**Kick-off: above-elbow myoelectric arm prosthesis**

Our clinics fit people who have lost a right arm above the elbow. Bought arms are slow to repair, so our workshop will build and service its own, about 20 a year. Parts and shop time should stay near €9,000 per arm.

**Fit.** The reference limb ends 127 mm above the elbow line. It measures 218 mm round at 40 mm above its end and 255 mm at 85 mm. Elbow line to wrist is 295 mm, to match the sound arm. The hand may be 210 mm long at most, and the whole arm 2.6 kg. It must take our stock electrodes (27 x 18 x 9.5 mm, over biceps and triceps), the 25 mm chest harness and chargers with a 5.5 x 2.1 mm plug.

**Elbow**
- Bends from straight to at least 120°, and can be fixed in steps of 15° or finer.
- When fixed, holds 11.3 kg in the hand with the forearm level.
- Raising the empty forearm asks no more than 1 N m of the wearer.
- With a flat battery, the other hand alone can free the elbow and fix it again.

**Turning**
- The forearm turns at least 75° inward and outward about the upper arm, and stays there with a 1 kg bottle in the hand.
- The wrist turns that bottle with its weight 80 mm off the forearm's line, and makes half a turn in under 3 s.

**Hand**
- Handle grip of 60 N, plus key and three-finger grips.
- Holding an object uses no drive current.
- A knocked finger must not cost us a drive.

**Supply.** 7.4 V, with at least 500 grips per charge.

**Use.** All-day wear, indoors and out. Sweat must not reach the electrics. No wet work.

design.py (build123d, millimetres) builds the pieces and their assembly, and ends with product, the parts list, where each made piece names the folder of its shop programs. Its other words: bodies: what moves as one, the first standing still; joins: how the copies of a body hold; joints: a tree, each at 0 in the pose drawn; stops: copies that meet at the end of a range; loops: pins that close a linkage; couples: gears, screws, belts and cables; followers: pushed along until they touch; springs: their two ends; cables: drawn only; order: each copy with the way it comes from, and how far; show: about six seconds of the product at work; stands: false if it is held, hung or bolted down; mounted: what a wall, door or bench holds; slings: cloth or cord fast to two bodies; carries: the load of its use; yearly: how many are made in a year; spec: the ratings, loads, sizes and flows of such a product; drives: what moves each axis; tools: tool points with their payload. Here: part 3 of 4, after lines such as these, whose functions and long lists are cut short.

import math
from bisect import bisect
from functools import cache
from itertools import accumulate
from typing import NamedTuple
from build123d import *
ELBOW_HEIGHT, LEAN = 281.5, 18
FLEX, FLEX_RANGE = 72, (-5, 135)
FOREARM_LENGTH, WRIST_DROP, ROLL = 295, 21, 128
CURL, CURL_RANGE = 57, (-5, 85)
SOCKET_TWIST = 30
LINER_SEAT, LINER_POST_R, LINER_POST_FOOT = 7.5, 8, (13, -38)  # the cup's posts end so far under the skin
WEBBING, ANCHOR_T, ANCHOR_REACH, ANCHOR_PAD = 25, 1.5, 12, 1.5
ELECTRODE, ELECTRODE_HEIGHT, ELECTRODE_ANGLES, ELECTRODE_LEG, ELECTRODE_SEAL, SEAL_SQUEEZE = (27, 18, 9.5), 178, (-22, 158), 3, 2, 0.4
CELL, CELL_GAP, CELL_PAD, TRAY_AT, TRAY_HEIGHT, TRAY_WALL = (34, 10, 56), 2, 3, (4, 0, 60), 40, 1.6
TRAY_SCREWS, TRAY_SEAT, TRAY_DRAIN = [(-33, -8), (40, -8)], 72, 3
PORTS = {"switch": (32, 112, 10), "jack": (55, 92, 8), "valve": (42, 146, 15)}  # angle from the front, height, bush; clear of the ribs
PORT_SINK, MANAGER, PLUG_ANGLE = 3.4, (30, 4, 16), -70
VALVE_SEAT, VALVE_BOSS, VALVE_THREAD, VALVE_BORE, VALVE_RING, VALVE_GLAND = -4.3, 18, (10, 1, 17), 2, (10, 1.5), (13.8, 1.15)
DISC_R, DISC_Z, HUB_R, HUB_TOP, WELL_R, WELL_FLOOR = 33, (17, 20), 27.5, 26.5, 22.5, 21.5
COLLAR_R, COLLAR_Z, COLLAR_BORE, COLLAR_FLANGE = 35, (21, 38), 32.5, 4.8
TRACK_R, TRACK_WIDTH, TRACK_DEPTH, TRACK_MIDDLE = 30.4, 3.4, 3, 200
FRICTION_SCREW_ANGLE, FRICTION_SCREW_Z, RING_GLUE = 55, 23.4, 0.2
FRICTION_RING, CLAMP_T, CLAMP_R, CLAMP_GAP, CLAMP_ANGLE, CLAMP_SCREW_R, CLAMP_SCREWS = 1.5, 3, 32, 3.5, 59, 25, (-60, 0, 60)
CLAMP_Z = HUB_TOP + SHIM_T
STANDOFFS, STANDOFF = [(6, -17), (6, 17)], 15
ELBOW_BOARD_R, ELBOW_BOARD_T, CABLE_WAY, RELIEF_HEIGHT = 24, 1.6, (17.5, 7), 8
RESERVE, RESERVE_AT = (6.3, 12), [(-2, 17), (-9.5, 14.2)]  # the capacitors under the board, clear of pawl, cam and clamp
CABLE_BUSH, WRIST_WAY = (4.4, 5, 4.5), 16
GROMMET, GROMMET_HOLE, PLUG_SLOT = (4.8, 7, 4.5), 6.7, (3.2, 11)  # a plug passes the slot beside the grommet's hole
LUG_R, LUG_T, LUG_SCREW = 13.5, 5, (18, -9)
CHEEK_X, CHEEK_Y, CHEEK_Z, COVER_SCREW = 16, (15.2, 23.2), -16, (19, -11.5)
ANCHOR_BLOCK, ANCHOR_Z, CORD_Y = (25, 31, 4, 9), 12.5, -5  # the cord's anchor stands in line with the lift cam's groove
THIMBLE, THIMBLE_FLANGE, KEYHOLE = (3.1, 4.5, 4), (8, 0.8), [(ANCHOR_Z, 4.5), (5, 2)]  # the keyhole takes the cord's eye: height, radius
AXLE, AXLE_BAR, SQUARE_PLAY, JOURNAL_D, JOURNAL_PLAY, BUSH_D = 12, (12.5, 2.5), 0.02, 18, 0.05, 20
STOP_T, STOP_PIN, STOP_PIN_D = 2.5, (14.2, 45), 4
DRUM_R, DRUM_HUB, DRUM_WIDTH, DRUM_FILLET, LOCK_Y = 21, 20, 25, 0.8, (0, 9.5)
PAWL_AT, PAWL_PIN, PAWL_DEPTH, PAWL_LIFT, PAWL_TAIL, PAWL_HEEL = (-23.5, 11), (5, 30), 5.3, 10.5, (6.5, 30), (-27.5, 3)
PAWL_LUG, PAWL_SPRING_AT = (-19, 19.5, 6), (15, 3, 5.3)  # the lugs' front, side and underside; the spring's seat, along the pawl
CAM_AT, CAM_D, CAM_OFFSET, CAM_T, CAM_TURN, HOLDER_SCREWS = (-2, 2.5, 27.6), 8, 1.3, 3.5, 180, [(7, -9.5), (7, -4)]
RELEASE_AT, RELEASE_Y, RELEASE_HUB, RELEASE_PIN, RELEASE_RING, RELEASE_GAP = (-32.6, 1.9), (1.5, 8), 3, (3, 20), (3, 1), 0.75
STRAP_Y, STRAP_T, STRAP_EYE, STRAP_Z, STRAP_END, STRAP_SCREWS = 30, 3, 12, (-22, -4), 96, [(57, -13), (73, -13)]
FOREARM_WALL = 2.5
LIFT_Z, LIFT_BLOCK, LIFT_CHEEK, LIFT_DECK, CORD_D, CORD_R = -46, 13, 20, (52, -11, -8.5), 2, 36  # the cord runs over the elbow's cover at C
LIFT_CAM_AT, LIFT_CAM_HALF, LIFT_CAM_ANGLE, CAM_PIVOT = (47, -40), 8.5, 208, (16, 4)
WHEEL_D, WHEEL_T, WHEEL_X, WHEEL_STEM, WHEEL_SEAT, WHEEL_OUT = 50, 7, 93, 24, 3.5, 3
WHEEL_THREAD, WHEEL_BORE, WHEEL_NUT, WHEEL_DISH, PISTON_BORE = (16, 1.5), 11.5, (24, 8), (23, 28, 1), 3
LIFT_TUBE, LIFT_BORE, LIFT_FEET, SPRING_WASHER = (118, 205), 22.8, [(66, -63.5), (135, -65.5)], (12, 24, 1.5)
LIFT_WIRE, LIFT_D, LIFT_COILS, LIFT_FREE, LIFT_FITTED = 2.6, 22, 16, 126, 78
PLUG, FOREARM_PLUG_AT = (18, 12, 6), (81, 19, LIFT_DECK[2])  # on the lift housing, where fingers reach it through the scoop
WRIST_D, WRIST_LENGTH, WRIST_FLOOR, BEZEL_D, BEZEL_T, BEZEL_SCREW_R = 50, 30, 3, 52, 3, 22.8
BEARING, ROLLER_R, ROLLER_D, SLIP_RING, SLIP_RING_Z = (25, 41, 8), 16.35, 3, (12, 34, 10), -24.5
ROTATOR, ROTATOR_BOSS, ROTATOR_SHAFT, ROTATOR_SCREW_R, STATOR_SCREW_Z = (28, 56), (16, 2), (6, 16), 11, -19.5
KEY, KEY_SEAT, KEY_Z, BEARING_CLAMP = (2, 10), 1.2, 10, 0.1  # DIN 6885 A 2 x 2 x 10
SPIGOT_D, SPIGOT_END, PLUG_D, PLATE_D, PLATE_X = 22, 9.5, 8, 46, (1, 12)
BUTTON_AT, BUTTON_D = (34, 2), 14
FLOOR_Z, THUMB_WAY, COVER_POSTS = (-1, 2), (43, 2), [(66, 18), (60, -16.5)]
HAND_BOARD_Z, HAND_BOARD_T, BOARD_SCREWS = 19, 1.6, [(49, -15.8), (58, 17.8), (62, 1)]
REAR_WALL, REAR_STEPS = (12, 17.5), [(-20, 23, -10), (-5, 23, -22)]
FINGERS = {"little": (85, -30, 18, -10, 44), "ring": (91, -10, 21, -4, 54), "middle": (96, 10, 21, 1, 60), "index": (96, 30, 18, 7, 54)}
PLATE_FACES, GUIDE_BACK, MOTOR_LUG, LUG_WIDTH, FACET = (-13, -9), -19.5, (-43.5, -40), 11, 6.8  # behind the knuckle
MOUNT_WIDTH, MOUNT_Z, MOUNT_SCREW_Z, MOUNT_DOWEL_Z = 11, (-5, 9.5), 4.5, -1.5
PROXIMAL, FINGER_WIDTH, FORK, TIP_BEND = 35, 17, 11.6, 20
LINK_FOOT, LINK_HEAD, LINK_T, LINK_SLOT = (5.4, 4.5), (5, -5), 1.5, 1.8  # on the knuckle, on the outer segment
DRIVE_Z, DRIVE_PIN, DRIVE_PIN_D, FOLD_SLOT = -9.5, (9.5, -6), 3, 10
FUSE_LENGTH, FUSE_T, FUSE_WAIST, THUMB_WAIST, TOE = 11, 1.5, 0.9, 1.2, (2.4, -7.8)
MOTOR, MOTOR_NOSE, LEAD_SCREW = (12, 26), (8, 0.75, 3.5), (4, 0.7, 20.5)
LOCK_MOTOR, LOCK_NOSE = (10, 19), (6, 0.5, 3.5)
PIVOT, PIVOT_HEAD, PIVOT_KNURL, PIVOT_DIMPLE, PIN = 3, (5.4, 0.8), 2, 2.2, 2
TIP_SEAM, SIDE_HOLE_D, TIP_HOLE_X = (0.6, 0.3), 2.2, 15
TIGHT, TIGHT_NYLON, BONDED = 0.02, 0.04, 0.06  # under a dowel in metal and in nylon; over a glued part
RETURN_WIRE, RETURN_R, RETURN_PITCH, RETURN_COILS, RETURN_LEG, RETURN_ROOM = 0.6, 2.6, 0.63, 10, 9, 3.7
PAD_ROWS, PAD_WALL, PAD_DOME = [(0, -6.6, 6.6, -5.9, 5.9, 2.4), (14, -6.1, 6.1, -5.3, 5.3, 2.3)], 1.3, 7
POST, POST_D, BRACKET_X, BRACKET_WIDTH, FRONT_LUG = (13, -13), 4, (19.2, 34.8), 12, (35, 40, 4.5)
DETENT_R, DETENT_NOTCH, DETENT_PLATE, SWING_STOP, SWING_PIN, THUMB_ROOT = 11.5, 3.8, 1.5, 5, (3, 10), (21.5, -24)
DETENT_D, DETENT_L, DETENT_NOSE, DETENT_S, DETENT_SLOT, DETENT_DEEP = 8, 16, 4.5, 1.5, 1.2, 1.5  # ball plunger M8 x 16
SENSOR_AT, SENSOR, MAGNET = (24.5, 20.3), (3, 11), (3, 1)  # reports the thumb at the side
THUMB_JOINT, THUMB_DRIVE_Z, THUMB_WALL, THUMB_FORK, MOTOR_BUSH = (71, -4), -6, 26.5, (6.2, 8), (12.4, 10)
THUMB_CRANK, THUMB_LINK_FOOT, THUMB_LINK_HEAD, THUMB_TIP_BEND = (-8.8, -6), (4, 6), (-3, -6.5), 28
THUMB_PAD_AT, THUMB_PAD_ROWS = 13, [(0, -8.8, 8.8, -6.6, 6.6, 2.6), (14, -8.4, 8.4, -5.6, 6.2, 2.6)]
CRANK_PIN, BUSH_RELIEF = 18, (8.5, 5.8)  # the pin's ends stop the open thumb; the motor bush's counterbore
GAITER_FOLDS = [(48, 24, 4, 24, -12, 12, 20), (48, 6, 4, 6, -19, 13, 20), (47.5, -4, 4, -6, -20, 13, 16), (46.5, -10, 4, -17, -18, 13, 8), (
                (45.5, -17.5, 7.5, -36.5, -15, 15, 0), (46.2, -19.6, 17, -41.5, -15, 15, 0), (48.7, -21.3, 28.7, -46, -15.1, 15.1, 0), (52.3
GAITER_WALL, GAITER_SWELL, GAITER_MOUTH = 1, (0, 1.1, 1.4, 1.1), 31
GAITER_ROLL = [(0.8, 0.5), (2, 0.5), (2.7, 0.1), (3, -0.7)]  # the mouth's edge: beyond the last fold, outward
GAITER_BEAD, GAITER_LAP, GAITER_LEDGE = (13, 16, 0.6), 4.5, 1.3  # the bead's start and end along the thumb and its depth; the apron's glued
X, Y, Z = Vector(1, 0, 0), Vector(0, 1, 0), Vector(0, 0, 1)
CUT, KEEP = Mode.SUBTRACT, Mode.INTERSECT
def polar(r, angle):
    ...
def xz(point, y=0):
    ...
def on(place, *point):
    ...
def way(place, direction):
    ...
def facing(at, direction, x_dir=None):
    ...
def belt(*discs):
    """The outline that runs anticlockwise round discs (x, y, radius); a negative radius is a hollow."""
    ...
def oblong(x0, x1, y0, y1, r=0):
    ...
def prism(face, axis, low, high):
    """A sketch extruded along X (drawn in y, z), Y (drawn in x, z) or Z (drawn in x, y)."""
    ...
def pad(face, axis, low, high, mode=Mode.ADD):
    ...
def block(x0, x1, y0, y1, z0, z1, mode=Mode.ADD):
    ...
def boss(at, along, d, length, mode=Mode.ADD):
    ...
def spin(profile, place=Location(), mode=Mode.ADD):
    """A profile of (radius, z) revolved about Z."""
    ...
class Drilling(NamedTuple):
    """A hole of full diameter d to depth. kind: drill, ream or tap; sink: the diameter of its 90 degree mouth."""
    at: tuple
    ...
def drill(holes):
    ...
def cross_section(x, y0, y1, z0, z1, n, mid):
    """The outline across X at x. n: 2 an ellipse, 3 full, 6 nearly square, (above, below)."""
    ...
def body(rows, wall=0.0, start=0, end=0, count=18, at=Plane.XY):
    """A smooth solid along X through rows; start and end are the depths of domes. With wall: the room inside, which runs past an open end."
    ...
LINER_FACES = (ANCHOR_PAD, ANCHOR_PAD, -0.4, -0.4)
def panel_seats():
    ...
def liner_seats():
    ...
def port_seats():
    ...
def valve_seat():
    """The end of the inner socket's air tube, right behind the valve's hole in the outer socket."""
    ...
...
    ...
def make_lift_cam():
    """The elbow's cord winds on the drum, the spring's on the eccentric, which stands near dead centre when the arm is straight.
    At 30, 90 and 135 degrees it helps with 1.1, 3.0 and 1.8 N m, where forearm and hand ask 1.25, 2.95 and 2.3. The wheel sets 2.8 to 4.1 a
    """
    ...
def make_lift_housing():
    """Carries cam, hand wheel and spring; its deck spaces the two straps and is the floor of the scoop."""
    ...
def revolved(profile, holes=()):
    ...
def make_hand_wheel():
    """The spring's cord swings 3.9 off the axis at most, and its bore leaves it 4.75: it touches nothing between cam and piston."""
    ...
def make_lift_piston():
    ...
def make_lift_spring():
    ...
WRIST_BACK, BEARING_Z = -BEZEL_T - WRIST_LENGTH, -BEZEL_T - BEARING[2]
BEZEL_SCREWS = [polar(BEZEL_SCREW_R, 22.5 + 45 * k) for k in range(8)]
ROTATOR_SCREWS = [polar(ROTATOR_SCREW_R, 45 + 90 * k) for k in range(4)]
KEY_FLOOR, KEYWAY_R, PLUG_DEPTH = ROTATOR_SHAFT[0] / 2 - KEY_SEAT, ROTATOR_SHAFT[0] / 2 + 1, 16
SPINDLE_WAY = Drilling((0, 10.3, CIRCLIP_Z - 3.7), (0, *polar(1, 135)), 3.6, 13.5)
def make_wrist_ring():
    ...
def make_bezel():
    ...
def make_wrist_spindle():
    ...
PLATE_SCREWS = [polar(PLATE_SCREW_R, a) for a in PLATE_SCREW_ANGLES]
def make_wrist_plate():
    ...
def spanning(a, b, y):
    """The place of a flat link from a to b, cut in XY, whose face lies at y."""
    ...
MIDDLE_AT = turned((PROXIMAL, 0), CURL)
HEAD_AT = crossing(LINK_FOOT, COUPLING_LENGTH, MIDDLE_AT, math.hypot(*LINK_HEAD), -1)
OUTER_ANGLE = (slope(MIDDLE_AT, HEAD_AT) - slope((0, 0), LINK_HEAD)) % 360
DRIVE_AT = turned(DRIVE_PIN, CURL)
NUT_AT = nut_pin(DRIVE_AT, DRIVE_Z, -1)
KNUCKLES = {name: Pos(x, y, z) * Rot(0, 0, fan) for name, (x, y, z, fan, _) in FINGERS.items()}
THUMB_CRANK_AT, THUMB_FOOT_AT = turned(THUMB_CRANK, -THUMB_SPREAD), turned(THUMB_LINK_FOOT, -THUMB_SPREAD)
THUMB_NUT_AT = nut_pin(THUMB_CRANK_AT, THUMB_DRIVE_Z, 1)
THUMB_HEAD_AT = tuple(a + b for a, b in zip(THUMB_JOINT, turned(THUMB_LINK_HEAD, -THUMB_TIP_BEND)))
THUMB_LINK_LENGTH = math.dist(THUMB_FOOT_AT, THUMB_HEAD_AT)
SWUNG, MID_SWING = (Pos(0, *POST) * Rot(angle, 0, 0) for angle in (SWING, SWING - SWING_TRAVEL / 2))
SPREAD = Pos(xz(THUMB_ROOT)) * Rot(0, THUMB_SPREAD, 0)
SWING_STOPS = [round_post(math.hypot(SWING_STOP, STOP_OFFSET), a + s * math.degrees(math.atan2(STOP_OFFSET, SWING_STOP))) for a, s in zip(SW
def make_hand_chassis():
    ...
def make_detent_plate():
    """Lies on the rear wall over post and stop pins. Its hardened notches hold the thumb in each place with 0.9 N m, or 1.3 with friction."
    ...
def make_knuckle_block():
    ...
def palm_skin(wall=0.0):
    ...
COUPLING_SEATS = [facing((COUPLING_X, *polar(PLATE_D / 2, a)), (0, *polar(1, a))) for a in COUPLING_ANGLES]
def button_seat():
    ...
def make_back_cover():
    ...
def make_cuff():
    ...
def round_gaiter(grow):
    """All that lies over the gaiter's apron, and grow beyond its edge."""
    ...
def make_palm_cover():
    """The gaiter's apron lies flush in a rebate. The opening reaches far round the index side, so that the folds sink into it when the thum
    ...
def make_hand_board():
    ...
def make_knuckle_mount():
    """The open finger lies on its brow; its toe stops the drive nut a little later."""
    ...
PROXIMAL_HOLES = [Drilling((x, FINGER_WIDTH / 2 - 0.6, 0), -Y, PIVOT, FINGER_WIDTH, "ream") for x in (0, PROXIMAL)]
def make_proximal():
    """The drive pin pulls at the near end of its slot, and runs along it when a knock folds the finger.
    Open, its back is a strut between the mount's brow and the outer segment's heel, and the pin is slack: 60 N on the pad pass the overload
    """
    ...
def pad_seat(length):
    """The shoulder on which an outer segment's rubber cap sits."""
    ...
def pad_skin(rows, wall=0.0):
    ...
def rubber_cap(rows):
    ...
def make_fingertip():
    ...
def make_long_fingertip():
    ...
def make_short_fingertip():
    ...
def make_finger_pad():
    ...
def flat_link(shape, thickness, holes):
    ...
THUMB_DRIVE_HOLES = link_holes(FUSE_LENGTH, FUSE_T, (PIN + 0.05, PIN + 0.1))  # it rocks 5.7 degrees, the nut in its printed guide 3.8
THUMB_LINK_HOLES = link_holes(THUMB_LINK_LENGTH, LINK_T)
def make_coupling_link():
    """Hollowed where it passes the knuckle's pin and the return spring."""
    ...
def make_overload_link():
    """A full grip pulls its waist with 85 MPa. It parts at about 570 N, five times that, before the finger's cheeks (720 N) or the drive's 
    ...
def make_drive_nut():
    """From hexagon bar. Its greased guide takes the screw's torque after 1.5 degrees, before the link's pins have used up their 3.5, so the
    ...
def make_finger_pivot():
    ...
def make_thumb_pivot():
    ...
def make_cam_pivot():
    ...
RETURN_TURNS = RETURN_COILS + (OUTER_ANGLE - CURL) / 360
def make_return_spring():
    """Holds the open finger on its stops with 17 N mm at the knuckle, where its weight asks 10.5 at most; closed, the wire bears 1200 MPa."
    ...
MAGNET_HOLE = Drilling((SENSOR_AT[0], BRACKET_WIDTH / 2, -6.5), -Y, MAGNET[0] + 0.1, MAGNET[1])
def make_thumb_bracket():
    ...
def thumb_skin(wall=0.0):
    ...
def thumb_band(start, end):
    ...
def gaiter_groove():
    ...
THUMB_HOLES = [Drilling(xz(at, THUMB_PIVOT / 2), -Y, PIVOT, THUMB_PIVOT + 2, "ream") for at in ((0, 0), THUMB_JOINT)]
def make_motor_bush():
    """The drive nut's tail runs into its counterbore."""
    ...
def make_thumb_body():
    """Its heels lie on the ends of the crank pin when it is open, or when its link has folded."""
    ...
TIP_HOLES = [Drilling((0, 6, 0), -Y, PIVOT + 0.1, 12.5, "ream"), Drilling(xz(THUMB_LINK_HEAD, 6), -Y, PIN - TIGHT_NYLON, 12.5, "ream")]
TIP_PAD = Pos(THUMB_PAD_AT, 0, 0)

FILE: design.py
def make_thumb_tip():
    rows = [(2, -5.5, 5.5, -6, 5, 3), (7.5, -5.8, 5.8, -8, 6, 2.8), (THUMB_PAD_AT, *THUMB_PAD_ROWS[0][1:])]
    with BuildPart() as part:
        add(body(rows, count=8))
        pad(belt((0, 0, 5.3), (*THUMB_LINK_HEAD, 2.8), (6, -4, 4), (7, 1, 3.5)), "Y", -5.9, 5.9)
        add(TIP_PAD * pad_skin(THUMB_PAD_ROWS, PAD_WALL))
        boss((THUMB_PAD_AT - 3.5, 4.8, 0), Y, SIDE_HOLE_D, 5, CUT)
        drill(TIP_HOLES)
    return part.part


def make_thumb_pad():
    """Wide enough to meet index and middle finger at once."""
    return rubber_cap(THUMB_PAD_ROWS)


def make_thumb_drive_link():
    """The thumb's overload link. A full grip presses its waist with 190 MPa; it folds at about 590 N, 41 to 55 N on the pad, before the drive's thrust bearing (700 N) gives."""
    half, r = THUMB_WAIST / 2, 1.5
    near, far = ([(x, s * (half + r), -r) for x in (4, FUSE_LENGTH - 4)[::-s]] for s in (-1, 1))
    return flat_link(belt((0, 0, 2.4), *near, (FUSE_LENGTH, 0, 2.4), *far), FUSE_T, THUMB_DRIVE_HOLES)


def make_thumb_link():
    end = THUMB_LINK_LENGTH
    return flat_link(belt((0, 0, 2.4), (6, -7.5, -6), (end - 6, -7.5, -6), (end, 0, 2.4), (end - 6, 7.5, -6), (6, 7.5, -6)), LINK_T, THUMB_LINK_HOLES)


@cache
def gaiter_skin(wall=0.0):
    """A bellows that bends from the palm into the line of the thumb. With wall: the room inside, which ends under the mouth's roll."""
    steps, last = len(GAITER_SWELL), len(GAITER_FOLDS) - 2
    folds = [([a + (b - a) * t / steps for a, b in zip(one, two)], 0, swell * (k > 0) / (1 + (k == last)))
             for k, (one, two) in enumerate(zip(GAITER_FOLDS, GAITER_FOLDS[1:])) for t, swell in enumerate(GAITER_SWELL)]
    wires = []
    for (x0, z0, x1, z1, y0, y1, lag), past, swell in folds + [(GAITER_FOLDS[-1], *spot) for spot in GAITER_ROLL[:2 if wall else None]]:
        inner, outer, grow = Vector(x0, 0, z0), Vector(x1, 0, z1), swell - wall
        across, deep = (inner - outer).normalized(), (inner - outer).length
        wires.append(Rot(-lag, 0, 0) * facing(outer, across, Y.cross(across)) * cross_section(past, y0 - grow, y1 + grow, -grow, deep - wall, (2.7, 2.7), deep / 2))
    return Solid.make_loft(wires, ruled=True)


def gaiter_seat():
    """The floor of the palm's rebate, on which the gaiter's apron lies."""
    return SWUNG.inverse() * palm_skin(GAITER_WALL)


@cache
def gaiter_apron():
    return SWUNG.inverse() * (palm_skin() & round_gaiter(-0.2))


def gaiter_room():
    """The bellows' inside, less the sleeve and the lap at the wrist, which both point inward."""
    sleeve = SPREAD * (thumb_skin(-GAITER_WALL) & thumb_band(GAITER_BEAD[0], GAITER_MOUTH))
    return gaiter_skin(GAITER_WALL).cut(sleeve, gaiter_apron() & prism(oblong(-50, 50, -50, 50), "X", 0, REAR_WALL[0] - 4))


def gaiter_bore():
    return SPREAD * (thumb_skin() & thumb_band(GAITER_BEAD[0], THUMB_JOINT[0])).cut(gaiter_groove())


def make_gaiter():
    """Soft rubber, 30 Shore A. Its apron is glued in the palm's rebate; its mouth is rolled inward to a sleeve, whose bead is glued in the thumb's groove.

    The sleeve unrolls as the thumb swings: the index side stretches 16% in a tripod grip and 31% with that thumb wide open, and asks under 0.3 N m of detent and drive.
    """
    with BuildPart() as part:
        add(gaiter_skin().fuse(gaiter_apron()))
        for room in (gaiter_seat(), gaiter_room(), gaiter_bore()):
            add(room, mode=CUT)
    return part.part


# ---- Bought parts
def tube(bore, d, low, high):
    return revolved([(bore / 2, low), (d / 2, low), (d / 2, high), (bore / 2, high)])


def make_thimble():
    """Its flange keeps the cord's eye on when the bent elbow pulls it outward."""
    (bore, d, length), (flange, t) = THIMBLE, THIMBLE_FLANGE
    return revolved([(bore / 2, 0), (d / 2, 0), (d / 2, length - t), (flange / 2, length - t, 0.4), (flange / 2, length), (bore / 2, length)])


def screw(d, length, head, key):
    """head: the profile from the shank's top to the axis."""
    with BuildPart() as part:
        spin([(0, -length), (0.39 * d, -length), (d / 2, 0.12 * d - length), *head])
        with BuildSketch(Plane.XY.offset(head[-1][1])):
            RegularPolygon(key / 2, 6, major_radius=False)
        extrude(amount=-0.33 * d, mode=CUT)
    return part.part


def button_screw(d, length):
    r, high = 0.95 * d, 0.55 * d
    return screw(d, length, [(d / 2, 0), (r, 0), (r, 0.15 * high), (0.9 * r, 0.42 * high), (0.68 * r, 0.76 * high), (0.41 * r, high), (0, high)], {2.5: 1.5, 3: 2, 4: 2.5}[d])


def cap_screw(d, length):
    r, key = {2: (1.9, 1.5), 2.5: (2.25, 2), 3: (2.75, 2.5), 4: (3.5, 3)}[d]
    return screw(d, length, [(d / 2, 0), (r, 0), (r, 0.9 * d), (r - 0.1 * d, d), (0, d)], key)


def countersunk_screw(d, length):
    return screw(d, length, [(d / 2, -0.62 * d), (1.12 * d, 0), (0, 0)], 0.65 * d)


def set_screw(d, length):
    return screw(d, length, [(d / 2, 0), (0, 0)], d / 2)


def dowel(d, length):
    return revolved([(0, 0), (0.4 * d, 0), (d / 2, 0.1 * d), (d / 2, length - 0.1 * d), (0.4 * d, length), (0, length)])


def nut(d, across, high):
    with BuildPart() as part:
        with BuildSketch():
            RegularPolygon(across / 2, 6, major_radius=False)
            Circle(d / 2, mode=CUT)
        extrude(amount=high)
    return part.part


def standoff(d, across, length):
    with BuildPart() as part:
        add(nut(d, across, length))
        boss((0, 0, -d - 1), Z, d, length + d - 7)
    return part.part


def make_electrode():
    with BuildPart() as part:
        pad(round_electrode(), "Z", 0.6, ELECTRODE[2])
        for x in (-9, 0, 9):
            pad(oblong(x - 2.5, x + 2.5, -6, 6, 2), "Z", 0, 0.6)
    return part.part


def make_electrode_frame():
    """Seals the electrode's window, so that the socket keeps its suction; its legs sit above the seal."""
    reach = ELECTRODE[0] / 2 + 5.5
    with BuildPart() as part:
        pad(round_electrode(ELECTRODE_SEAL), "Z", 1, 7)
        pad(oblong(-ELECTRODE_LEG / 2, ELECTRODE_LEG / 2, 4, 7), "X", -reach, reach)
        pad(round_electrode(), "Z", 0, ELECTRODE[2], CUT)
    return part.part


def make_cell():
    with BuildPart() as part:
        pad(oblong(-CELL[0] / 2, CELL[0] / 2, -CELL[1] / 2, CELL[1] / 2, 2), "Z", 0, CELL[2])
    return part.part


def make_battery_manager():
    length, thick, high = MANAGER
    with BuildPart() as part:
        pad(oblong(-length / 2, length / 2, 0, high, 1), "Y", 0, thick)
    return part.part


def make_reserve_capacitor():
    """Hangs under the elbow board; the pair turns the lock cam down when the supply fails."""
    r, length = RESERVE[0] / 2, RESERVE[1]
    return revolved([(0, -length), (r - 0.4, -length), (r, 0.4 - length), (r, 0), (0, 0)])


def make_inline_plug():
    length, width, high = PLUG
    with BuildPart() as part:
        pad(oblong(-width / 2, width / 2, 0, high, 0.8), "X", -length / 2, length / 2)
        block(-4, 4, -2, 2, high, high + 1.2)
    return part.part

def make_grommet():
    bore, d, length = GROMMET
    with BuildPart() as part:
        add(tube(bore, d, 0, length))
        block(0, d, -0.1, 0.1, 0, length, CUT)
    return part.part


def make_switch():
    return revolved([(0, -17), (4.3, -17), (4.3, -10), (5, -10), (5, 0), (7, 0), (7, 1.5, 0.5), (3.5, 1.5), (3.5, 3, 0.8), (0, 3)])


def make_jack():
    return revolved([(0, -13), (3.25, -13), (3.25, -8), (4, -8), (4, 0), (5, 0), (5, 2), (2.8, 2), (2.8, -7), (1, -7), (1, 0), (0, 0)])


def make_valve():
    """Screwed into the inner socket from outside, by its slot, once both sockets are together; its shoulder seats on the O-ring."""
    (d, _, length), r, bore, top = VALVE_THREAD, PORTS["valve"][2] / 2 - 0.15, VALVE_BORE / 2, 3 - VALVE_SEAT
    with BuildPart() as part:
        spin([(bore, -length), (d / 2 - 0.6, -length), (d / 2, 0.6 - length), (d / 2, 0), (r, 0), (r, top, 1.5), (bore, top)])
        block(-r, r, -0.8, 0.8, top - 1.5, top, CUT)
    return part.part


def o_ring(bore, cord):
    with BuildPart() as part:
        Torus((bore + cord) / 2, cord / 2)
    return part.part


def gear_motor(size, nose):
    """A round gear motor that is screwed in by its nose."""
    r, length = size[0] / 2, size[1]
    return revolved([(0, -length), (r - 1, -length), (r - 1, 2 - length), (r, 2 - length), (r, 0), (nose[0] / 2, 0), (nose[0] / 2, nose[2]), (1.52, nose[2]), (1.52, -2), (0, -2)])


def make_lead_screw():
    (d, _, length), nose = LEAD_SCREW, MOTOR_NOSE[2]
    return revolved([(0, -1.9), (1.5, -1.9), (1.5, nose + 0.3), (d / 2, nose + 0.3), (d / 2, nose + length), (d / 2 - 0.5, nose + length + 0.5), (0, nose + length + 0.5)])


def flatted_shaft(d, over_flat, start, end):
    with BuildPart() as part:
        boss((0, 0, -1.9), Z, d, end + 1.9)
        block(over_flat - d / 2, d, -d, d, start, end, CUT)
    return part.part


def make_key():
    width, length = KEY
    with BuildPart() as part:
        with BuildSketch(Plane.YZ.offset(KEY_FLOOR)):
            with Locations((0, KEY_Z)):
                SlotOverall(length, width, rotation=90)
        extrude(amount=width)
    return part.part


def make_rotator_shaft():
    d, length = ROTATOR_SHAFT
    with BuildPart() as part:
        boss((0, 0, -1.9), Z, d, length + 1.9)
        boss((0, 0, -1.95), Z, d + 2, 1.9)
        add(make_key(), mode=CUT)
    return part.part


def make_rotator():
    """The 28 mm planetary gear motor without its shaft, with a short coreless motor behind."""
    (d, length), (pilot, high), r = ROTATOR, ROTATOR_BOSS, ROTATOR_SHAFT[0] / 2 + 0.02
    return revolved([(0, -length), (d / 2 - 2, -length), (d / 2 - 2, 20 - length), (d / 2, 20 - length), (d / 2, 0), (pilot / 2, 0), (pilot / 2, high), (r, high), (r, 0), (r + 1, 0), (r + 1, -2), (0, -2)],
                    [Drilling((x, y, 0), -Z, 3, 5) for x, y in ROTATOR_SCREWS])


def bearing_ring(d, side):
    """A ring of the crossed roller bearing; side: 1 the outer with its track, -1 the inner with the rollers as one ridge."""
    r, half, middle = ROLLER_R + 0.25 * side, ROLLER_D * math.sqrt(0.5), BEARING[2] / 2
    track = ROLLER_R + max(0.25 * side, 0)
    ridge = [(track, middle + half), (track + half, middle), (track, middle - half)]
    flanks = ridge if side > 0 else [(r, middle + half), *ridge, (r, middle - half)]
    return revolved([(r, 0), (d / 2 - 0.4 * side, 0), (d / 2, 0.4), (d / 2, BEARING[2] - 0.4), (d / 2 - 0.4 * side, BEARING[2]), (r, BEARING[2]), *flanks])


def make_friction_screw():
    with BuildPart() as part:
        add(Pos(0, 0, 6) * set_screw(3, 5.25))
        boss((0, 0, 0), Z, 1.5, 1)
    return part.part


def make_circlip():
    with BuildPart() as part:
        add(tube(23.9, 28.4, 0, 1.2))
        block(10, 15, -1.5, 1.5, 0, 1.2, CUT)
    return part.part


def make_coaxial_plug():
    return revolved([(0, -12), (PLUG_D / 2, -12), (PLUG_D / 2, 0), (2, 0), (2, 8), (1.4, 8.8), (0, 8.8)])


def make_coaxial_socket():
    return revolved([(2.02, 0), (PLUG_D / 2, 0), (PLUG_D / 2, 10), (0, 10), (0, 8.6), (2.02, 8.6)])


def make_detent_body():
    r = DETENT_NOSE / 2
    lip = 0.12 * r
    mouth = math.sqrt(r * r - max(0, r - DETENT_S - lip) ** 2) + 0.02
    with BuildPart() as body:
        with Locations((0, 0, -DETENT_L / 2)):
            Cylinder(DETENT_D / 2, DETENT_L)
        chamfer(body.edges().filter_by(GeomType.CIRCLE), 0.08 * DETENT_D)
        with Locations((0, 0, -lip / 2)):
            Cylinder(mouth, lip, mode=Mode.SUBTRACT)  # rolled in, keeps the ball
        with Locations((0, 0, -lip - 0.3 * DETENT_L)):
            Cylinder(r + 0.05, 0.6 * DETENT_L, mode=Mode.SUBTRACT)  # room for the spring
        with Locations((0, 0, DETENT_DEEP / 2 - DETENT_L)):
            Box(2 * DETENT_D, DETENT_SLOT, DETENT_DEEP, mode=Mode.SUBTRACT)
    return body.part


def make_detent_ball():
    with BuildPart() as ball:
        with Locations((0, 0, DETENT_S - DETENT_NOSE / 2)):
            Sphere(DETENT_NOSE / 2)
    return ball.part


# ---- Where the links stand
AXIAL, ACROSS = Plane.YZ.location, Rot(90, 0, 0)
UPPER = Pos(0, 0, ELBOW_HEIGHT) * Rot(0, LEAN, 0)
SOCKET = UPPER * Rot(0, 0, SOCKET_TWIST)
FORE = UPPER * Rot(0, 90 - FLEX, 0)
WRIST = FORE * Pos(FOREARM_LENGTH, 0, -WRIST_DROP) * AXIAL
SPINDLE = WRIST * Rot(0, 0, ROLL)
LEAD_WAY = SPINDLE * facing(SPINDLE_WAY.at, SPINDLE_WAY.along)
HAND = SPINDLE * AXIAL.inverse()
BRACKET = HAND * SWUNG
THUMB = BRACKET * SPREAD
THUMB_TIP = THUMB * Pos(xz(THUMB_JOINT)) * Rot(0, -THUMB_TIP_BEND, 0)
MOUNTS = [HAND * place for place in KNUCKLES.values()]
PROXIMALS = [place * Rot(0, CURL, 0) for place in MOUNTS]
DISTALS = [place * Pos(xz(MIDDLE_AT)) * Rot(0, OUTER_ANGLE, 0) for place in MOUNTS]
FINGER_DRIVES = [place * facing((MOTOR_LUG[0], 0, DRIVE_Z), X) for place in MOUNTS]
THUMB_DRIVE = THUMB * facing((THUMB_WALL + MOTOR_BUSH[1], 0, THUMB_DRIVE_Z), -X)
NUTS = [*(place * facing(xz(NUT_AT), X, -Z) for place in MOUNTS), THUMB * facing(xz(THUMB_NUT_AT), -X, Z)]
RETURNS = [place * facing((PROXIMAL, -RETURN_PITCH * RETURN_TURNS / 2, 0), Y, Z) for place in PROXIMALS]
FRICTION_SCREW = UPPER * Rot(0, 0, FRICTION_SCREW_ANGLE) * facing((HUB_R, 0, FRICTION_SCREW_Z), X)
LOCK, RELEASE = UPPER * facing(CAM_AT, Y, X), UPPER * Pos(xz(RELEASE_AT))
LIFT_CAM = FORE * Pos(xz(LIFT_CAM_AT)) * Rot(0, -LIFT_CAM_ANGLE, 0)
CHEEKS = [FORE * facing(xz(LIFT_CAM_AT, s * LIFT_CHEEK), Y * s) for s in (-1, 1)]
WHEEL = FORE * Pos(WHEEL_X + WHEEL_OUT, 0, LIFT_Z) * AXIAL
LIFT = WHEEL * Pos(0, 0, WHEEL_T - WHEEL_SEAT + SPRING_WASHER[2])
PISTON = LIFT * Pos(0, 0, LIFT_FITTED)
PLUNGER = BRACKET * facing((BRACKET_X[0], 0, -DETENT_R), -X)
BALL_IN = DETENT_S - (BRACKET_X[0] - REAR_WALL[1] - DETENT_PLATE) - (DETENT_NOSE - math.sqrt(DETENT_NOSE ** 2 - DETENT_NOTCH ** 2)) / 2
BOARD_POST = HAND_BOARD_Z - FLOOR_Z[1]
BOARD_Z = WELL_FLOOR + STANDOFF
TRAY = SOCKET * Pos(TRAY_AT)
TRAY_SIDE = CELL[1] + CELL_GAP / 2 + TRAY_WALL
MANAGER_SEAT, BATTERY_PLUG, ELECTRODE_PLUG = TRAY * Pos(0, TRAY_SIDE, 2), TRAY * facing((-12, -TRAY_SIDE, TRAY_HEIGHT - 9), -Y, Z), SOCKET * plug_seat()
SIDES = (-1, 1)
LUGS = [FORE * facing((0, s * (STRAP_Y + STRAP_T), 0), Y * s, xz(LUG_SCREW)) for s in SIDES]
STRAP_SEATS = [FORE * facing(xz(at, -RAIL_Y), Y) for at in STRAP_SCREWS]
FOREARM_PLUG, PAWL_SPRING = FORE * Pos(FOREARM_PLUG_AT), UPPER * PAWL_SEAT
FEET = [FORE * facing(xz(at), -Z) for at in LIFT_FEET]
COVER_SEATS = [UPPER * facing((s * (CHEEK_X + 4), t * COVER_SCREW[0], COVER_SCREW[1]), X * s) for s in (1, -1) for t in (1, -1)]
PANEL, LINER, ELECTRODES = ([SOCKET * place for place in seats()] for seats in (panel_seats, liner_seats, electrode_seats))
PORT, VALVE = {name: SOCKET * place for name, place in port_seats().items()}, SOCKET * valve_seat()


def across(place, point, y):
    """A pin that starts at y and runs toward -Y, or a head that bears there."""
    return place * Pos(xz(point, y)) * ACROSS


def copies(shape, places):
    return [place * shape for place in places]


if __name__ == "__main__":
    m4_insert, m3_insert, pin_2x10 = tube(4, 5, -6, 0), tube(3, 4, -4, 0), dowel(PIN, 10)
    assembly = Compound(children=[
        SOCKET * make_outer_socket(),  # Outer socket-1
        SOCKET * make_shoulder_panel(),  # Shoulder panel-1
        SOCKET * make_inner_socket(),  # Inner socket-1
        SOCKET * make_limb_liner(),  # Limb liner-1
        SOCKET * make_rim_seal(),  # Rim seal-1
        *copies(make_harness_anchor(), [p * Pos(0, 0, ANCHOR_PAD) for p in LINER[:2]]),  # Harness anchor
        *copies(m4_insert, [*(p * Pos(0, 0, -3.2) for p in PANEL), *(p * Pos(0, 0, -LINER_SEAT) for p in LINER), *FEET, *STRAP_SEATS]),  # M4 insert
        *copies(button_screw(4, 8), [p * Pos(0, 0, -0.3) for p in PANEL]),  # Panel screw
        *copies(button_screw(4, 12), [p * Pos(0, 0, LINER_FACES[-1]) for p in LINER[2:]]),  # Socket screw
        *copies(button_screw(4, 16), [p * Pos(0, 0, ANCHOR_PAD + ANCHOR_T) for p in LINER[:2]]),  # Anchor screw
        *copies(make_electrode(), ELECTRODES),  # Electrode
        *copies(make_electrode_frame(), ELECTRODES),  # Electrode frame
        TRAY * make_battery_tray(),  # Battery tray-1
        *copies(m3_insert, [SOCKET * Pos(x, y, TRAY_SEAT) for x, y in TRAY_SCREWS]),  # M3 insert
        SOCKET * make_battery_bridge(),  # Battery bridge-1
        *copies(button_screw(3, 10), [SOCKET * Pos(x, y, TRAY_SEAT + 5) for x, y in TRAY_SCREWS]),  # Tray screw
        *copies(make_cell(), [TRAY * Pos(0, s * (CELL[1] + CELL_GAP) / 2, 0) for s in SIDES]),  # Cell
        across(TRAY, (0, CELL[2] / 2), CELL_PAD / 2) * make_cell_pad(),  # Cell pad-1
        MANAGER_SEAT * make_battery_manager(),  # Battery manager-1
        *copies(make_inline_plug(), [BATTERY_PLUG, ELECTRODE_PLUG]),  # Socket plug
        PORT["switch"] * make_switch(),  # Switch-1
        PORT["jack"] * make_jack(),  # Charge socket-1
        VALVE * make_valve(),  # Suction valve-1
        VALVE * Pos(0, 0, -VALVE_GLAND[1] / 2) * o_ring(*VALVE_RING),  # Valve O-ring-1
        PORT["switch"] * Pos(0, 0, -8.8) * nut(10, 16, 5),  # Panel nut-1
        PORT["jack"] * Pos(0, 0, -7.8) * nut(8, 13, 4),  # Charge socket nut-1
        UPPER * make_collar(),  # Collar-1
        UPPER * Pos(0, 0, DISC_Z[1]) * make_thrust_washer(),  # Thrust washer-1
        UPPER * Pos(0, 0, CLAMP_Z - FRICTION_RING) * make_friction_ring(),  # Friction ring-1
        UPPER * Pos(0, 0, HUB_TOP) * Rot(0, 0, CLAMP_ANGLE) * make_clamp_shim(),  # Clamp shim-1
        *copies(make_clamp_half(), [UPPER * place for place in CLAMP_PLACES]),  # Clamp half
        *copies(cap_screw(2.5, 8), [UPPER * place * Pos(hole.at) for place in CLAMP_PLACES for hole in CLAMP_HOLES]),  # Clamp screw
        FRICTION_SCREW * make_friction_screw(),  # Friction screw-1
        UPPER * Pos(*polar(TRACK_R, TRACK_MIDDLE), COLLAR_Z[0] + TRACK_DEPTH - 12.6) * dowel(3, 12),  # Track pin-1
        *copies(standoff(3, 5.5, STANDOFF), [UPPER * Pos(x, y, WELL_FLOOR) for x, y in STANDOFFS]),  # Standoff
        UPPER * Pos(0, 0, BOARD_Z) * make_elbow_board(),  # Elbow board-1
        *copies(make_reserve_capacitor(), [UPPER * Pos(x, y, BOARD_Z) for x, y in RESERVE_AT]),  # Reserve capacitor
        UPPER * Pos(0, 0, BOARD_Z + ELBOW_BOARD_T) * make_relief_disc(),  # Relief disc-1
        *copies(button_screw(3, 16), [UPPER * Pos(x, y, BOARD_Z + ELBOW_BOARD_T + RELIEF_HEIGHT + 1.6) for x, y in STANDOFFS]),  # Relief screw
        UPPER * make_elbow_frame(),  # Elbow frame-1
        UPPER * make_front_cover(),  # Front cover-1
        UPPER * make_rear_cover(),  # Rear cover-1
        *copies(button_screw(3, 10), COVER_SEATS),  # Elbow cover screw
        RELEASE * make_release_lever(),  # Release lever-1
        RELEASE * facing((0, RELEASE_Y[1] + RELEASE_GAP / 2, 0), Y) * o_ring(*RELEASE_RING),  # Release O-ring-1
        RELEASE * facing((0, RELEASE_PIN_END, 0), Y) * dowel(*RELEASE_PIN),  # Release pin-1
        UPPER * facing((ANCHOR_BLOCK[1] + THIMBLE[2], CORD_Y, ANCHOR_Z), X) * button_screw(3, 10),  # Cord screw-1
        UPPER * facing((ANCHOR_BLOCK[1], CORD_Y, ANCHOR_Z), X) * make_thimble(),  # Cord thimble-1
        UPPER * make_lock_pawl(),  # Lock pawl-1
        across(UPPER, PAWL_AT, PAWL_LUG[1]) * dowel(*PAWL_PIN),  # Pawl pin-1
        PAWL_SPRING * make_pawl_spring(),  # Pawl spring-1
        UPPER * make_lock_holder(),  # Lock holder-1
        *copies(button_screw(2.5, 6), [UPPER * Pos(x, y, WELL_FLOOR + 2.5) for x, y in HOLDER_SCREWS]),  # Holder screw
        LOCK * gear_motor(LOCK_MOTOR, LOCK_NOSE),  # Lock motor-1
        LOCK * flatted_shaft(3, 2.5, 4, 8),  # Lock motor shaft-1
        LOCK * Pos(0, 0, 4.3) * make_lock_cam(),  # Lock cam-1
        *copies(dowel(STOP_PIN_D, 10), [UPPER * facing(xz(polar(*STOP_PIN), s * (CHEEK_Y[1] - 0.3)), Y * -s) for s in SIDES]),  # Elbow stop pin
        FORE * ACROSS * make_axle(),  # Axle-1
        across(FORE, (0, 0), DRUM_WIDTH / 2) * make_lock_drum(),  # Lock drum-1
        *copies(make_stop_plate(), [across(FORE, (0, 0), y) for y in (-DRUM_WIDTH / 2, BUSH_Y)]),  # Stop plate
        *copies(tube(JOURNAL_D, BUSH_D + 2 * TIGHT, 0, CHEEK_Y[1] - CHEEK_Y[0]), [across(UPPER, (0, 0), y) for y in (-CHEEK_Y[0], CHEEK_Y[1])]),  # Axle bush
        *copies(make_axle_sleeve(), [across(FORE, (0, 0), y) for y in (-BUSH_Y, STRAP_Y)]),  # Axle sleeve
        *copies(make_strap(), [across(FORE, (0, 0), y) for y in (-STRAP_Y, STRAP_Y + STRAP_T)]),  # Strap
        *copies(tube(4.3, 15, 0, 1), LUGS),  # Axle washer
        *copies(button_screw(4, 10), [place * Pos(0, 0, 1) for place in LUGS]),  # Axle screw
        *copies(make_lug(), LUGS),  # Lug
        *copies(button_screw(2.5, 5), [place * Pos(math.hypot(*LUG_SCREW), 0, 2) for place in LUGS]),  # Lug screw
        *copies(cap_screw(4, 70), [FORE * facing(xz(at, STRAP_Y + STRAP_T), Y) for at in STRAP_SCREWS]),  # Strap screw
        FORE * make_forearm_shell(),  # Forearm shell-1
        *copies(button_screw(4, 8), [place * Pos(0, 0, FOREARM_WALL) for place in FEET]),  # Forearm screw
        FORE * make_lift_housing(),  # Lift housing-1
        FOREARM_PLUG * make_inline_plug(),  # Forearm plug-1
        LIFT_CAM * make_lift_cam(),  # Lift cam-1
        *copies(make_cam_pivot(), CHEEKS),  # Cam pivot
        FORE * Pos(WHEEL_X - WHEEL_NUT[1], 0, LIFT_Z) * AXIAL * Rot(0, 0, 30) * nut(WHEEL_THREAD[0], *WHEEL_NUT),  # Wheel nut-1
        WHEEL * make_hand_wheel(),  # Hand wheel-1
        LIFT * tube(*SPRING_WASHER[:2], -SPRING_WASHER[2], 0),  # Wheel washer-1
        LIFT * make_lift_spring(),  # Lift spring-1
        PISTON * make_lift_piston(),  # Lift piston-1
        WRIST * make_wrist_ring(),  # Wrist ring-1
        WRIST * make_bezel(),  # Bezel-1
        *copies(countersunk_screw(2, 6), [WRIST * Pos(at) for at in BEZEL_SCREWS]),  # Bezel screw
        WRIST * Pos(0, 0, WRIST_BACK) * make_rotator(),  # Rotator-1
        SPINDLE * Pos(0, 0, WRIST_BACK) * make_rotator_shaft(),  # Rotator shaft-1
        *copies(button_screw(3, 6), [WRIST * Pos(x, y, WRIST_BACK + WRIST_FLOOR) for x, y in ROTATOR_SCREWS]),  # Rotator screw
        WRIST * Pos(0, 0, BEARING_Z) * bearing_ring(BEARING[1], 1),  # Wrist bearing outer-1
        WRIST * Pos(0, 0, BEARING_Z) * bearing_ring(BEARING[0], -1),  # Wrist bearing inner-1
        SPINDLE * Pos(0, 0, BEARING_Z - 1.2) * make_circlip(),  # Circlip-1
        WRIST * Pos(0, 0, SLIP_RING_Z) * tube(20.1, SLIP_RING[1], 0, SLIP_RING[2] - 0.5),  # Slip ring stator-1
        SPINDLE * Pos(0, 0, SLIP_RING_Z) * tube(SLIP_RING[0] + BONDED, 20, 0, SLIP_RING[2]),  # Slip ring rotor-1
        WRIST * facing((SLIP_RING[1] / 2 + 6, 0, STATOR_SCREW_Z), X) * set_screw(3, 6),  # Stator screw-1
        SPINDLE * make_wrist_spindle(),  # Wrist spindle-1
        LEAD_WAY * tube(3, SPINDLE_WAY.d - 0.1, 4, 12),  # Lead sleeve-1
        SPINDLE * Pos(0, 0, WRIST_BACK) * make_key(),  # Rotator key-1
        SPINDLE * Pos(0, 0, SPIGOT_END) * make_coaxial_plug(),  # Coaxial plug-1
        SPINDLE * Pos(0, 0, SPIGOT_END + 0.5) * make_coaxial_socket(),  # Coaxial socket-1
        SPINDLE * make_wrist_plate(),  # Wrist plate-1
        *copies(countersunk_screw(3, 16), [HAND * facing((PLATE_X[0], y, z), -X) for y, z in PLATE_SCREWS]),  # Plate screw
        *copies(countersunk_screw(3, 18), [HAND * place for place in COUPLING_SEATS]),  # Coupling screw
        HAND * make_hand_chassis(),  # Hand chassis-1
        HAND * make_knuckle_block(),  # Knuckle block-1
        HAND * make_back_cover(),  # Back cover-1
        HAND * make_cuff(),  # Cuff-1
        HAND * make_palm_cover(),  # Palm cover-1
        *copies(tube(2.5, 3.5, -4, 0), [HAND * facing((x, y, FLOOR_Z[1]), -Z) for x, y in COVER_POSTS]),  # Cover insert
        *copies(cap_screw(2.5, 10), [HAND * facing((x, y, FLOOR_Z[0] - 3), -Z) for x, y in COVER_POSTS]),  # Hand cover screw
        HAND * Pos(0, 0, HAND_BOARD_Z) * make_hand_board(),  # Hand board-1
        *copies(standoff(2, 3, BOARD_POST), [HAND * Pos(x, y, FLOOR_Z[1]) for x, y in BOARD_SCREWS]),  # Board standoff
        *copies(cap_screw(2, 6), [HAND * Pos(x, y, HAND_BOARD_Z + HAND_BOARD_T) for x, y in BOARD_SCREWS]),  # Board screw
        HAND * button_seat() * revolved([(0, 0), (BUTTON_D / 2, 0), (BUTTON_D / 2, 0.6), (4, 0.6), (2.5, 1.1), (0, 1.1)]),  # Programme button-1
        *copies(make_knuckle_mount(), MOUNTS),  # Knuckle mount
        *copies(cap_screw(3, 16), [place * facing((GUIDE_BACK, 0, MOUNT_SCREW_Z), -X) for place in MOUNTS]),  # Mount screw
        *copies(pin_2x10, [place * facing((PLATE_FACES[1] + 2.8, 0, MOUNT_DOWEL_Z), -X) for place in MOUNTS]),  # Mount dowel
        *copies(gear_motor(MOTOR, MOTOR_NOSE), FINGER_DRIVES),  # Finger motor
        *copies(make_lead_screw(), FINGER_DRIVES),  # Finger screw
        *copies(make_drive_nut(), NUTS),  # Drive nut
        *copies(dowel(PIN, 6), [across(place, (0, 0), 3) for place in NUTS]),  # Nut pin
        *copies(make_overload_link(), [place * spanning(NUT_AT, DRIVE_AT, FUSE_T / 2) for place in MOUNTS]),  # Overload link
        THUMB * spanning(THUMB_NUT_AT, THUMB_CRANK_AT, FUSE_T / 2) * make_thumb_drive_link(),  # Thumb drive link-1
        *copies(dowel(DRIVE_PIN_D, 16), [across(place, DRIVE_AT, 8) for place in MOUNTS]),  # Drive pin
        *copies(make_proximal(), PROXIMALS),  # Finger base
        *copies(make_finger_pivot(), [place * facing(hole.at, Y) for place in PROXIMALS for hole in PROXIMAL_HOLES]),  # Finger pivot
        *copies(make_coupling_link(), [place * spanning(LINK_FOOT, HEAD_AT, LINK_T / 2) for place in MOUNTS]),  # Coupling link
        *copies(pin_2x10, [across(place, LINK_FOOT, 5) for place in MOUNTS]),  # Link pin
        *copies(pin_2x10, [across(place, HEAD_AT, 5) for place in MOUNTS]),  # Tip pin
        *copies(make_return_spring(), RETURNS),  # Return spring
        DISTALS[0] * make_short_fingertip(),  # Short fingertip-1
        *copies(make_fingertip(), DISTALS[1::2]),  # Fingertip
        DISTALS[2] * make_long_fingertip(),  # Long fingertip-1
        *copies(make_finger_pad(), [place * pad_seat(f[4]) for place, f in zip(DISTALS, FINGERS.values())]),  # Finger pad
        THUMB_TIP * TIP_PAD * make_thumb_pad(),  # Thumb pad-1
        HAND * Pos(REAR_WALL[1], 0, 0) * AXIAL * make_detent_plate(),  # Detent plate-1
        HAND * facing((REAR_WALL[0], *POST), X) * dowel(POST_D, 28),  # Thumb post-1
        *copies(dowel(*SWING_PIN), [HAND * facing((REAR_WALL[0] + 0.5, y, z), X) for y, z in SWING_STOPS]),  # Swing stop pin
        BRACKET * make_thumb_bracket(),  # Thumb bracket-1
        BRACKET * facing(MAGNET_HOLE.at, -Y) * revolved([(0, 0), (MAGNET[0] / 2, 0), (MAGNET[0] / 2, MAGNET[1]), (0, MAGNET[1])]),  # Swing magnet-1
        HAND * Pos(*SENSOR_AT, FLOOR_Z[1] + 2 - SENSOR[1]) * dowel(*SENSOR),  # Swing sensor-1
        PLUNGER * make_detent_body(),  # Detent plunger-1
        PLUNGER * Pos(0, 0, -BALL_IN) * make_detent_ball(),  # Detent ball-1
        THUMB * make_thumb_body(),  # Thumb body-1
        THUMB_DRIVE * make_motor_bush(),  # Motor bush-1
        THUMB_DRIVE * gear_motor(MOTOR, MOTOR_NOSE),  # Thumb motor-1
        THUMB_DRIVE * make_lead_screw(),  # Thumb screw-1
        *copies(make_thumb_pivot(), [THUMB * facing(hole.at, Y) for hole in THUMB_HOLES]),  # Thumb pivot
        across(THUMB, THUMB_CRANK_AT, CRANK_PIN / 2) * dowel(PIN, CRANK_PIN),  # Thumb crank pin-1
        across(THUMB, THUMB_FOOT_AT, 7.85) * dowel(PIN, 12),  # Thumb pin-1

        across(THUMB, THUMB_HEAD_AT, 7.85) * dowel(PIN, 12),  # Thumb tip pin-1
        THUMB * spanning(THUMB_FOOT_AT, THUMB_HEAD_AT, 7.85) * make_thumb_link(),  # Thumb link-1
        THUMB_TIP * make_thumb_tip(),  # Thumb tip-1
        BRACKET * make_gaiter(),  # Gaiter-1
        WRIST * Pos(0, WRIST_WAY, WRIST_BACK) * tube(*CABLE_BUSH[:2], 0, CABLE_BUSH[2]),  # Cable bush-1
        *copies(make_grommet(), [UPPER * Pos(*CABLE_WAY, DISC_Z[0]), HAND * Pos(*THUMB_WAY, FLOOR_Z[0] - 0.7) * Rot(0, 0, 90)]),  # Split grommet
    ])


# ---- The product
def made(name, material, finish, **more):
    return {name: {"folder": name.lower().replace(" ", "_"), "material": material, "finish": finish, **more}}


def unit(name, material, finish, grams, *threads):
    return {"bought": name, "material": material, "finish": finish, "grams": grams, **({"threads": list(threads)} if threads else {})}


def thread(male, d, pitch, start, end):
    return {"male": male, "d": d, "pitch": pitch, "from": start, "to": end}


def hardened_pin(d, length):
    return unit(f"hardened dowel pin {d} m6 x {length}, steel, ISO 8734", "hardened steel, 60 HRC", "ground steel", round(0.0061 * d * d * length, 2))


def knurled_pin(d, length):
    return unit(f"hardened hinge pin {d} x {length}, knurled at one end", "hardened steel", "steel", round(0.0061 * d * d * length, 2))


def named(name, *numbers):
    return [f"{name}-{n}" for n in numbers or (1,)]


def every(name, count):
    return named(name, *range(1, count + 1))


def joint(name, kind, parent, child, place, point, axis, **more):
    return {"name": name, "type": kind, "on": parent, "moves": child, "at": on(place, *point), "axis": way(place, axis), **more}


def put(names, place=None, direction=Z, travel=20, **more):
    return {"put": [names] if isinstance(names, str) else names, **({"from": way(place, direction), "travel": travel} if place else {}), **more}


def each(names, places, direction=Z, travel=20):
    return [put(name, place, direction, travel) for name, place in zip(names, places)]


def moved(names, place, *moves):
    return {"put": [names] if isinstance(names, str) else names, "path": [way(place, move) for move in moves]}


def group(name, *steps):
    return {"group": name, "steps": list(steps)}


CARBON, BLACK, SATIN = "#242527 paint", "#1b1b1d plastic", "#202124 plastic"
ALU, HARD_ALU, STAINLESS, ALLOY_STEEL = "aluminium 6061-T6", "aluminium 7075-T6", "stainless steel 304", "alloy steel 42CrMo4"
FINGER_UNIT = "spindle drive: coreless planetary gear motor 12 x 26 with encoder and lead screw M4 in a two-way 700 N thrust bearing, 7.4 V 1 A, 1400 rpm, 0.042 N m peak"
THUMB_UNIT = "spindle drive: coreless planetary gear motor 12 x 26 with encoder and lead screw M4 in a two-way 700 N thrust bearing, 7.4 V 1 A, 480 rpm, 0.12 N m peak"
LOCK_UNIT = "planetary gear motor 10 x 19, 7.4 V 0.3 A, 60 rpm, 0.1 N m peak"
ROTATOR_UNIT = "coreless planetary gear motor 28 x 56 with keyed shaft and 3.5 N m slip clutch, 7.4 V 1 A, 13 rpm, 1.5 N m rated, 3 N m peak"
BEARING_UNIT = "crossed roller bearing 25 x 41 x 8, split outer ring, 3.83 kN"
ELECTRODE_UNIT = "active myoelectrode 27 x 18 x 9.5, 50 Hz, 7.4 V, in a silicone frame for suction sockets"
SLIP_UNIT = "through-bore slip ring 12 x 34 x 10, 4 ways, 5 A"
DETENT_UNIT = "ball plunger M8 x 16, slot, steel, heavy spring, 47 to 73 N"
NOSE_THREAD = thread(True, *MOTOR_NOSE[:2], Vector(), Z * MOTOR_NOSE[2])
LEAD_THREAD = thread(True, *LEAD_SCREW[:2], Z * (MOTOR_NOSE[2] + 0.3), Z * (MOTOR_NOSE[2] + LEAD_SCREW[2] + 0.5))
# Screws and nuts that tighten in metal are set with medium threadlocker. Clamp and mount screws are class 12.9
STANDARD = {"M4 insert": "INSERT M4x6", "M3 insert": "INSERT M3x4", "Cover insert": "INSERT M2.5x4",
            "Panel screw": "ISO7380 M4x8", "Socket screw": "ISO7380 M4x12", "Anchor screw": "ISO7380 M4x16", "Tray screw": "ISO7380 M3x10", "Panel nut": "ISO4035 M10x0.75", "Charge socket nut": "ISO4035 M8x1",
            "Charge socket": "JACK 5.5x2.1", "Clamp screw": "ISO4762 M2.5x8", "Relief screw": "ISO7380 M3x16", "Elbow cover screw": "ISO7380 M3x10",
            "Cord screw": "ISO7380 M3x10", "Holder screw": "ISO7380 M2.5x6", "Axle screw": "ISO7380 M4x10",
            "Lug screw": "ISO7380 M2.5x5", "Strap screw": "ISO4762 M4x70", "Forearm screw": "ISO7380 M4x8", "Wheel nut": "ISO4035 M16x1.5", "Bezel screw": "ISO10642 M2x6",
            "Rotator screw": "ISO7380 M3x6", "Stator screw": "ISO4026 M3x6",
            "Plate screw": "ISO10642 M3x16", "Coupling screw": "ISO10642 M3x18", "Hand cover screw": "ISO4762 M2.5x10", "Board screw": "ISO4762 M2x6", "Mount screw": "ISO4762 M3x16",
            "Mount dowel": "ISO2338 2x10", "Link pin": "ISO2338 2x10", "Thumb post": "ISO2338 4x28", "Swing magnet": "MAGNET 3x1",
            "Valve O-ring": "ORING 10x1.5", "Release O-ring": "ORING 3x1"}
FINISHES = {**dict.fromkeys(("Elbow cover screw", "Cord screw", "Strap screw", "Clamp screw", "Mount screw"), "blackened steel"),
            **{name: "brass" for name in STANDARD if "insert" in name}, "Swing magnet": "nickel", "Valve O-ring": "black rubber", "Release O-ring": "black rubber"}
PIECES = {
    **made("Outer socket", "PA12", CARBON), **made("Shoulder panel", "PA12", CARBON), **made("Forearm shell", "PA12", CARBON), **made("Back cover", "PA12", CARBON),
    **made("Inner socket", "PA12", "#3a3a3c paint"), **made("Harness anchor", STAINLESS, "stainless steel"),
    **made("Battery tray", "PA12", BLACK), **made("Battery bridge", "PA12", BLACK), **made("Cell pad", "foam", "dark grey foam"),
    **made("Collar", ALU, "aluminium"), **made("Thrust washer", "acetal (POM)", BLACK), **made("Friction ring", "rubber NBR", "black rubber"), **made("Clamp half", ALU, "aluminium"),
    **made("Elbow board", "FR4", "green"), **made("Relief disc", "PA12", BLACK), **made("Elbow frame", HARD_ALU, "dark grey anodised aluminium"),
    **made("Front cover", "PA12", SATIN), **made("Rear cover", "PA12", SATIN), **made("Lug", "PA12", SATIN), **made("Release lever", "PA12", SATIN),
    **made("Clamp shim", STAINLESS, "stainless steel"), **made("Lock pawl", ALLOY_STEEL, "blackened steel"), **made("Pawl spring", "spring steel", "steel"),
    **made("Lock holder", ALU, "aluminium"), **made("Lock cam", "PA12", "white plastic"), **made("Axle", "steel C45", "blackened steel"), **made("Lock drum", ALLOY_STEEL, "blackened steel"),
    **made("Stop plate", ALLOY_STEEL, "blackened steel"), **made("Axle sleeve", "stainless steel 303", "stainless steel"), **made("Strap", ALLOY_STEEL, "blackened steel"),
    **made("Lift housing", "PA12", BLACK), **made("Lift cam", "PA12", BLACK), **made("Cam pivot", "stainless steel 303", "stainless steel"), **made("Lift piston", "acetal (POM)", "white plastic"),
    **made("Hand wheel", ALU, "aluminium", threads=[thread(True, *WHEEL_THREAD, Z * -WHEEL_STEM, Z * -2.5)]), **made("Lift spring", "spring steel", "steel"),
    **made("Wrist ring", ALU, "aluminium"), **made("Bezel", ALU, "aluminium"), **made("Wrist spindle", HARD_ALU, "aluminium"), **made("Wrist plate", ALU, "aluminium"),
    **made("Hand chassis", HARD_ALU, "black anodised aluminium"), **made("Knuckle block", ALU, "aluminium"), **made("Knuckle mount", ALU, "aluminium"),
    **made("Cuff", "PA12", SATIN), **made("Palm cover", "PA12", BLACK), **made("Hand board", "FR4", "green"),
    **made("Drive nut", "brass C360", "brass"), **made("Overload link", "brass C260", "brass"), **made("Coupling link", ALLOY_STEEL, "nickel"),
    **made("Thumb drive link", "brass C260", "brass"), **made("Thumb pad", "rubber NBR", "black rubber"), **made("Detent plate", "stainless steel 420", "stainless steel"),
    **made("Finger base", "PA12", BLACK), **made("Short fingertip", "PA12", BLACK), **made("Fingertip", "PA12", BLACK), **made("Long fingertip", "PA12", BLACK),
    **made("Finger pivot", "stainless steel 303", "stainless steel"), **made("Thumb pivot", "stainless steel 303", "stainless steel"),
    **made("Return spring", "stainless spring steel 301", "stainless steel", flexible=True), **made("Finger pad", "rubber NBR", "black rubber"),
    **made("Thumb bracket", ALU, "black anodised aluminium"), **made("Thumb body", "PA12", BLACK), **made("Thumb tip", "PA12", BLACK), **made("Thumb link", STAINLESS, "stainless steel"),
    **made("Motor bush", ALU, "aluminium"), **made("Gaiter", "rubber CR", "black rubber"),
    **{name: {"bought": size, "finish": FINISHES.get(name, "stainless steel")} for name, size in STANDARD.items()},
    "Track pin": hardened_pin(3, 12), "Pawl pin": hardened_pin(*PAWL_PIN), "Elbow stop pin": hardened_pin(STOP_PIN_D, 10), "Swing stop pin": hardened_pin(*SWING_PIN), "Thumb pin": hardened_pin(PIN, 12),
    "Drive pin": unit("hardened centre-grooved pin 3 x 16, ISO 8742", "hardened steel", "steel", 0.88), "Nut pin": hardened_pin(PIN, 6),
    "Tip pin": knurled_pin(PIN, 10), "Thumb tip pin": knurled_pin(PIN, 12), "Release pin": knurled_pin(*RELEASE_PIN), "Thumb crank pin": hardened_pin(PIN, CRANK_PIN),
    "Electrode": unit(ELECTRODE_UNIT, "ABS", "grey plastic", 4.5), "Electrode frame": unit(ELECTRODE_UNIT, "silicone", "grey rubber", 1.3),
    "Friction screw": unit("set screw with nylon tip M3 x 6, socket 1.5", "steel, 45H", "black steel", 0.2, thread(True, 3, 0.5, Z * 0.75, Z * 6)),
    "Wrist bearing outer": unit(BEARING_UNIT, "bearing steel", "ground steel", 29), "Wrist bearing inner": unit(BEARING_UNIT, "bearing steel", "ground steel", 21),
    **dict.fromkeys(("Forearm plug", "Socket plug"), unit("keyed, latching in-line plug and socket, 6 ways, 5 A", "PA6", BLACK, 1.8)),
    "Limb liner": unit("conical silicone upper-arm liner with sealing lip, 2 mm, size 20: for a limb of 218 mm girth 40 mm above its end, and 255 at the lip", "silicone", "#55565a rubber", 58),
    "Rim seal": unit("self-adhesive closed-cell EPDM foam strip 4 x 6, 315 long, ends butt-glued", "foam", "black foam", 1.2),
    "Battery manager": unit("potted 2S lithium battery manager 30 x 16 x 4 with leads: 1 A charger for 9 to 24 V, reverse protected, balancer, thermistor input, 6 A electronic fuse, output off while charging", "FR4", "green", 3),
    "Lead sleeve": unit("cable sleeve 3 x 3.5 x 8", "PVC", BLACK, 0.03),
    "Cell": unit("lithium pouch cell 103456, 3.7 V, 2.2 Ah, with leads; tabs, protection board and thermistor sealed in", "lithium cell", "silver plastic", 40),
    "Switch": unit("latching push switch M10, 12 V 5 A", "ABS", BLACK, 4, thread(True, 10, 0.75, Vector(), Z * -10)),
    "Reserve capacitor": unit("double-layer capacitor 1 F, 3 V, 6.3 x 12, radial leads", ALU, BLACK, 0.7),
    "Suction valve": unit("screw-in air check valve M10 x 1 x 17, with manual release", "acetal (POM)", BLACK, 3, thread(True, *VALVE_THREAD[:2], Vector(), Z * -VALVE_THREAD[2])),
    "Standoff": unit("hexagon standoff M3 x 15, male-female", "brass", "brass", 2.9, thread(True, 3, 0.5, Vector(), Z * -4), thread(False, 3, 0.5, Z * STANDOFF, Z * (STANDOFF - 8))),
    "Board standoff": unit("hexagon standoff M2 x 17, male-female", "brass", "brass", 1, thread(True, 2, 0.4, Vector(), Z * -3), thread(False, 2, 0.4, Z * BOARD_POST, Z * (BOARD_POST - 8))),
    "Cord thimble": unit("flanged spacer sleeve 3.1 x 4.5 x 4, flange 8 x 0.8", "steel", "blackened steel", 0.5),
    "Cable bush": unit("nylon cable bush 4.4 x 5 x 4.5", "PA6", "white plastic", 0.03),
    "Split grommet": unit("slit rubber grommet sleeve 4.8 x 7 x 4.5", "rubber EPDM", "black rubber", 0.1),
    "Axle bush": unit("dry plain bush 18 x 20 x 8, PTFE on bronze", "bronze", "bronze", 3.7),
    "Wheel washer": unit("dry thrust washer 12 x 24 x 1.5, PTFE on bronze", "bronze", "bronze", 3.9),
    "Rotator key": unit("parallel key DIN 6885 A 2 x 2 x 10", "steel C45", "steel", 0.3),
    "Axle washer": unit("wide washer 4.3 x 15 x 1", "stainless steel", "stainless steel", 1.3),
    "Circlip": unit("external circlip DIN 471 25 x 1.2", "spring steel", "blackened steel", 1.9) | {"flexible": True},
    "Lock motor": unit(LOCK_UNIT, "steel", "steel", 7, thread(True, *LOCK_NOSE[:2], Vector(), Z * LOCK_NOSE[2])), "Lock motor shaft": unit(LOCK_UNIT, "steel", "steel", 0.6),
    "Rotator": unit(ROTATOR_UNIT, "steel", "steel", 125, *(thread(False, 3, 0.5, Vector(at), Vector(at) - Z * 5) for at in ROTATOR_SCREWS)),
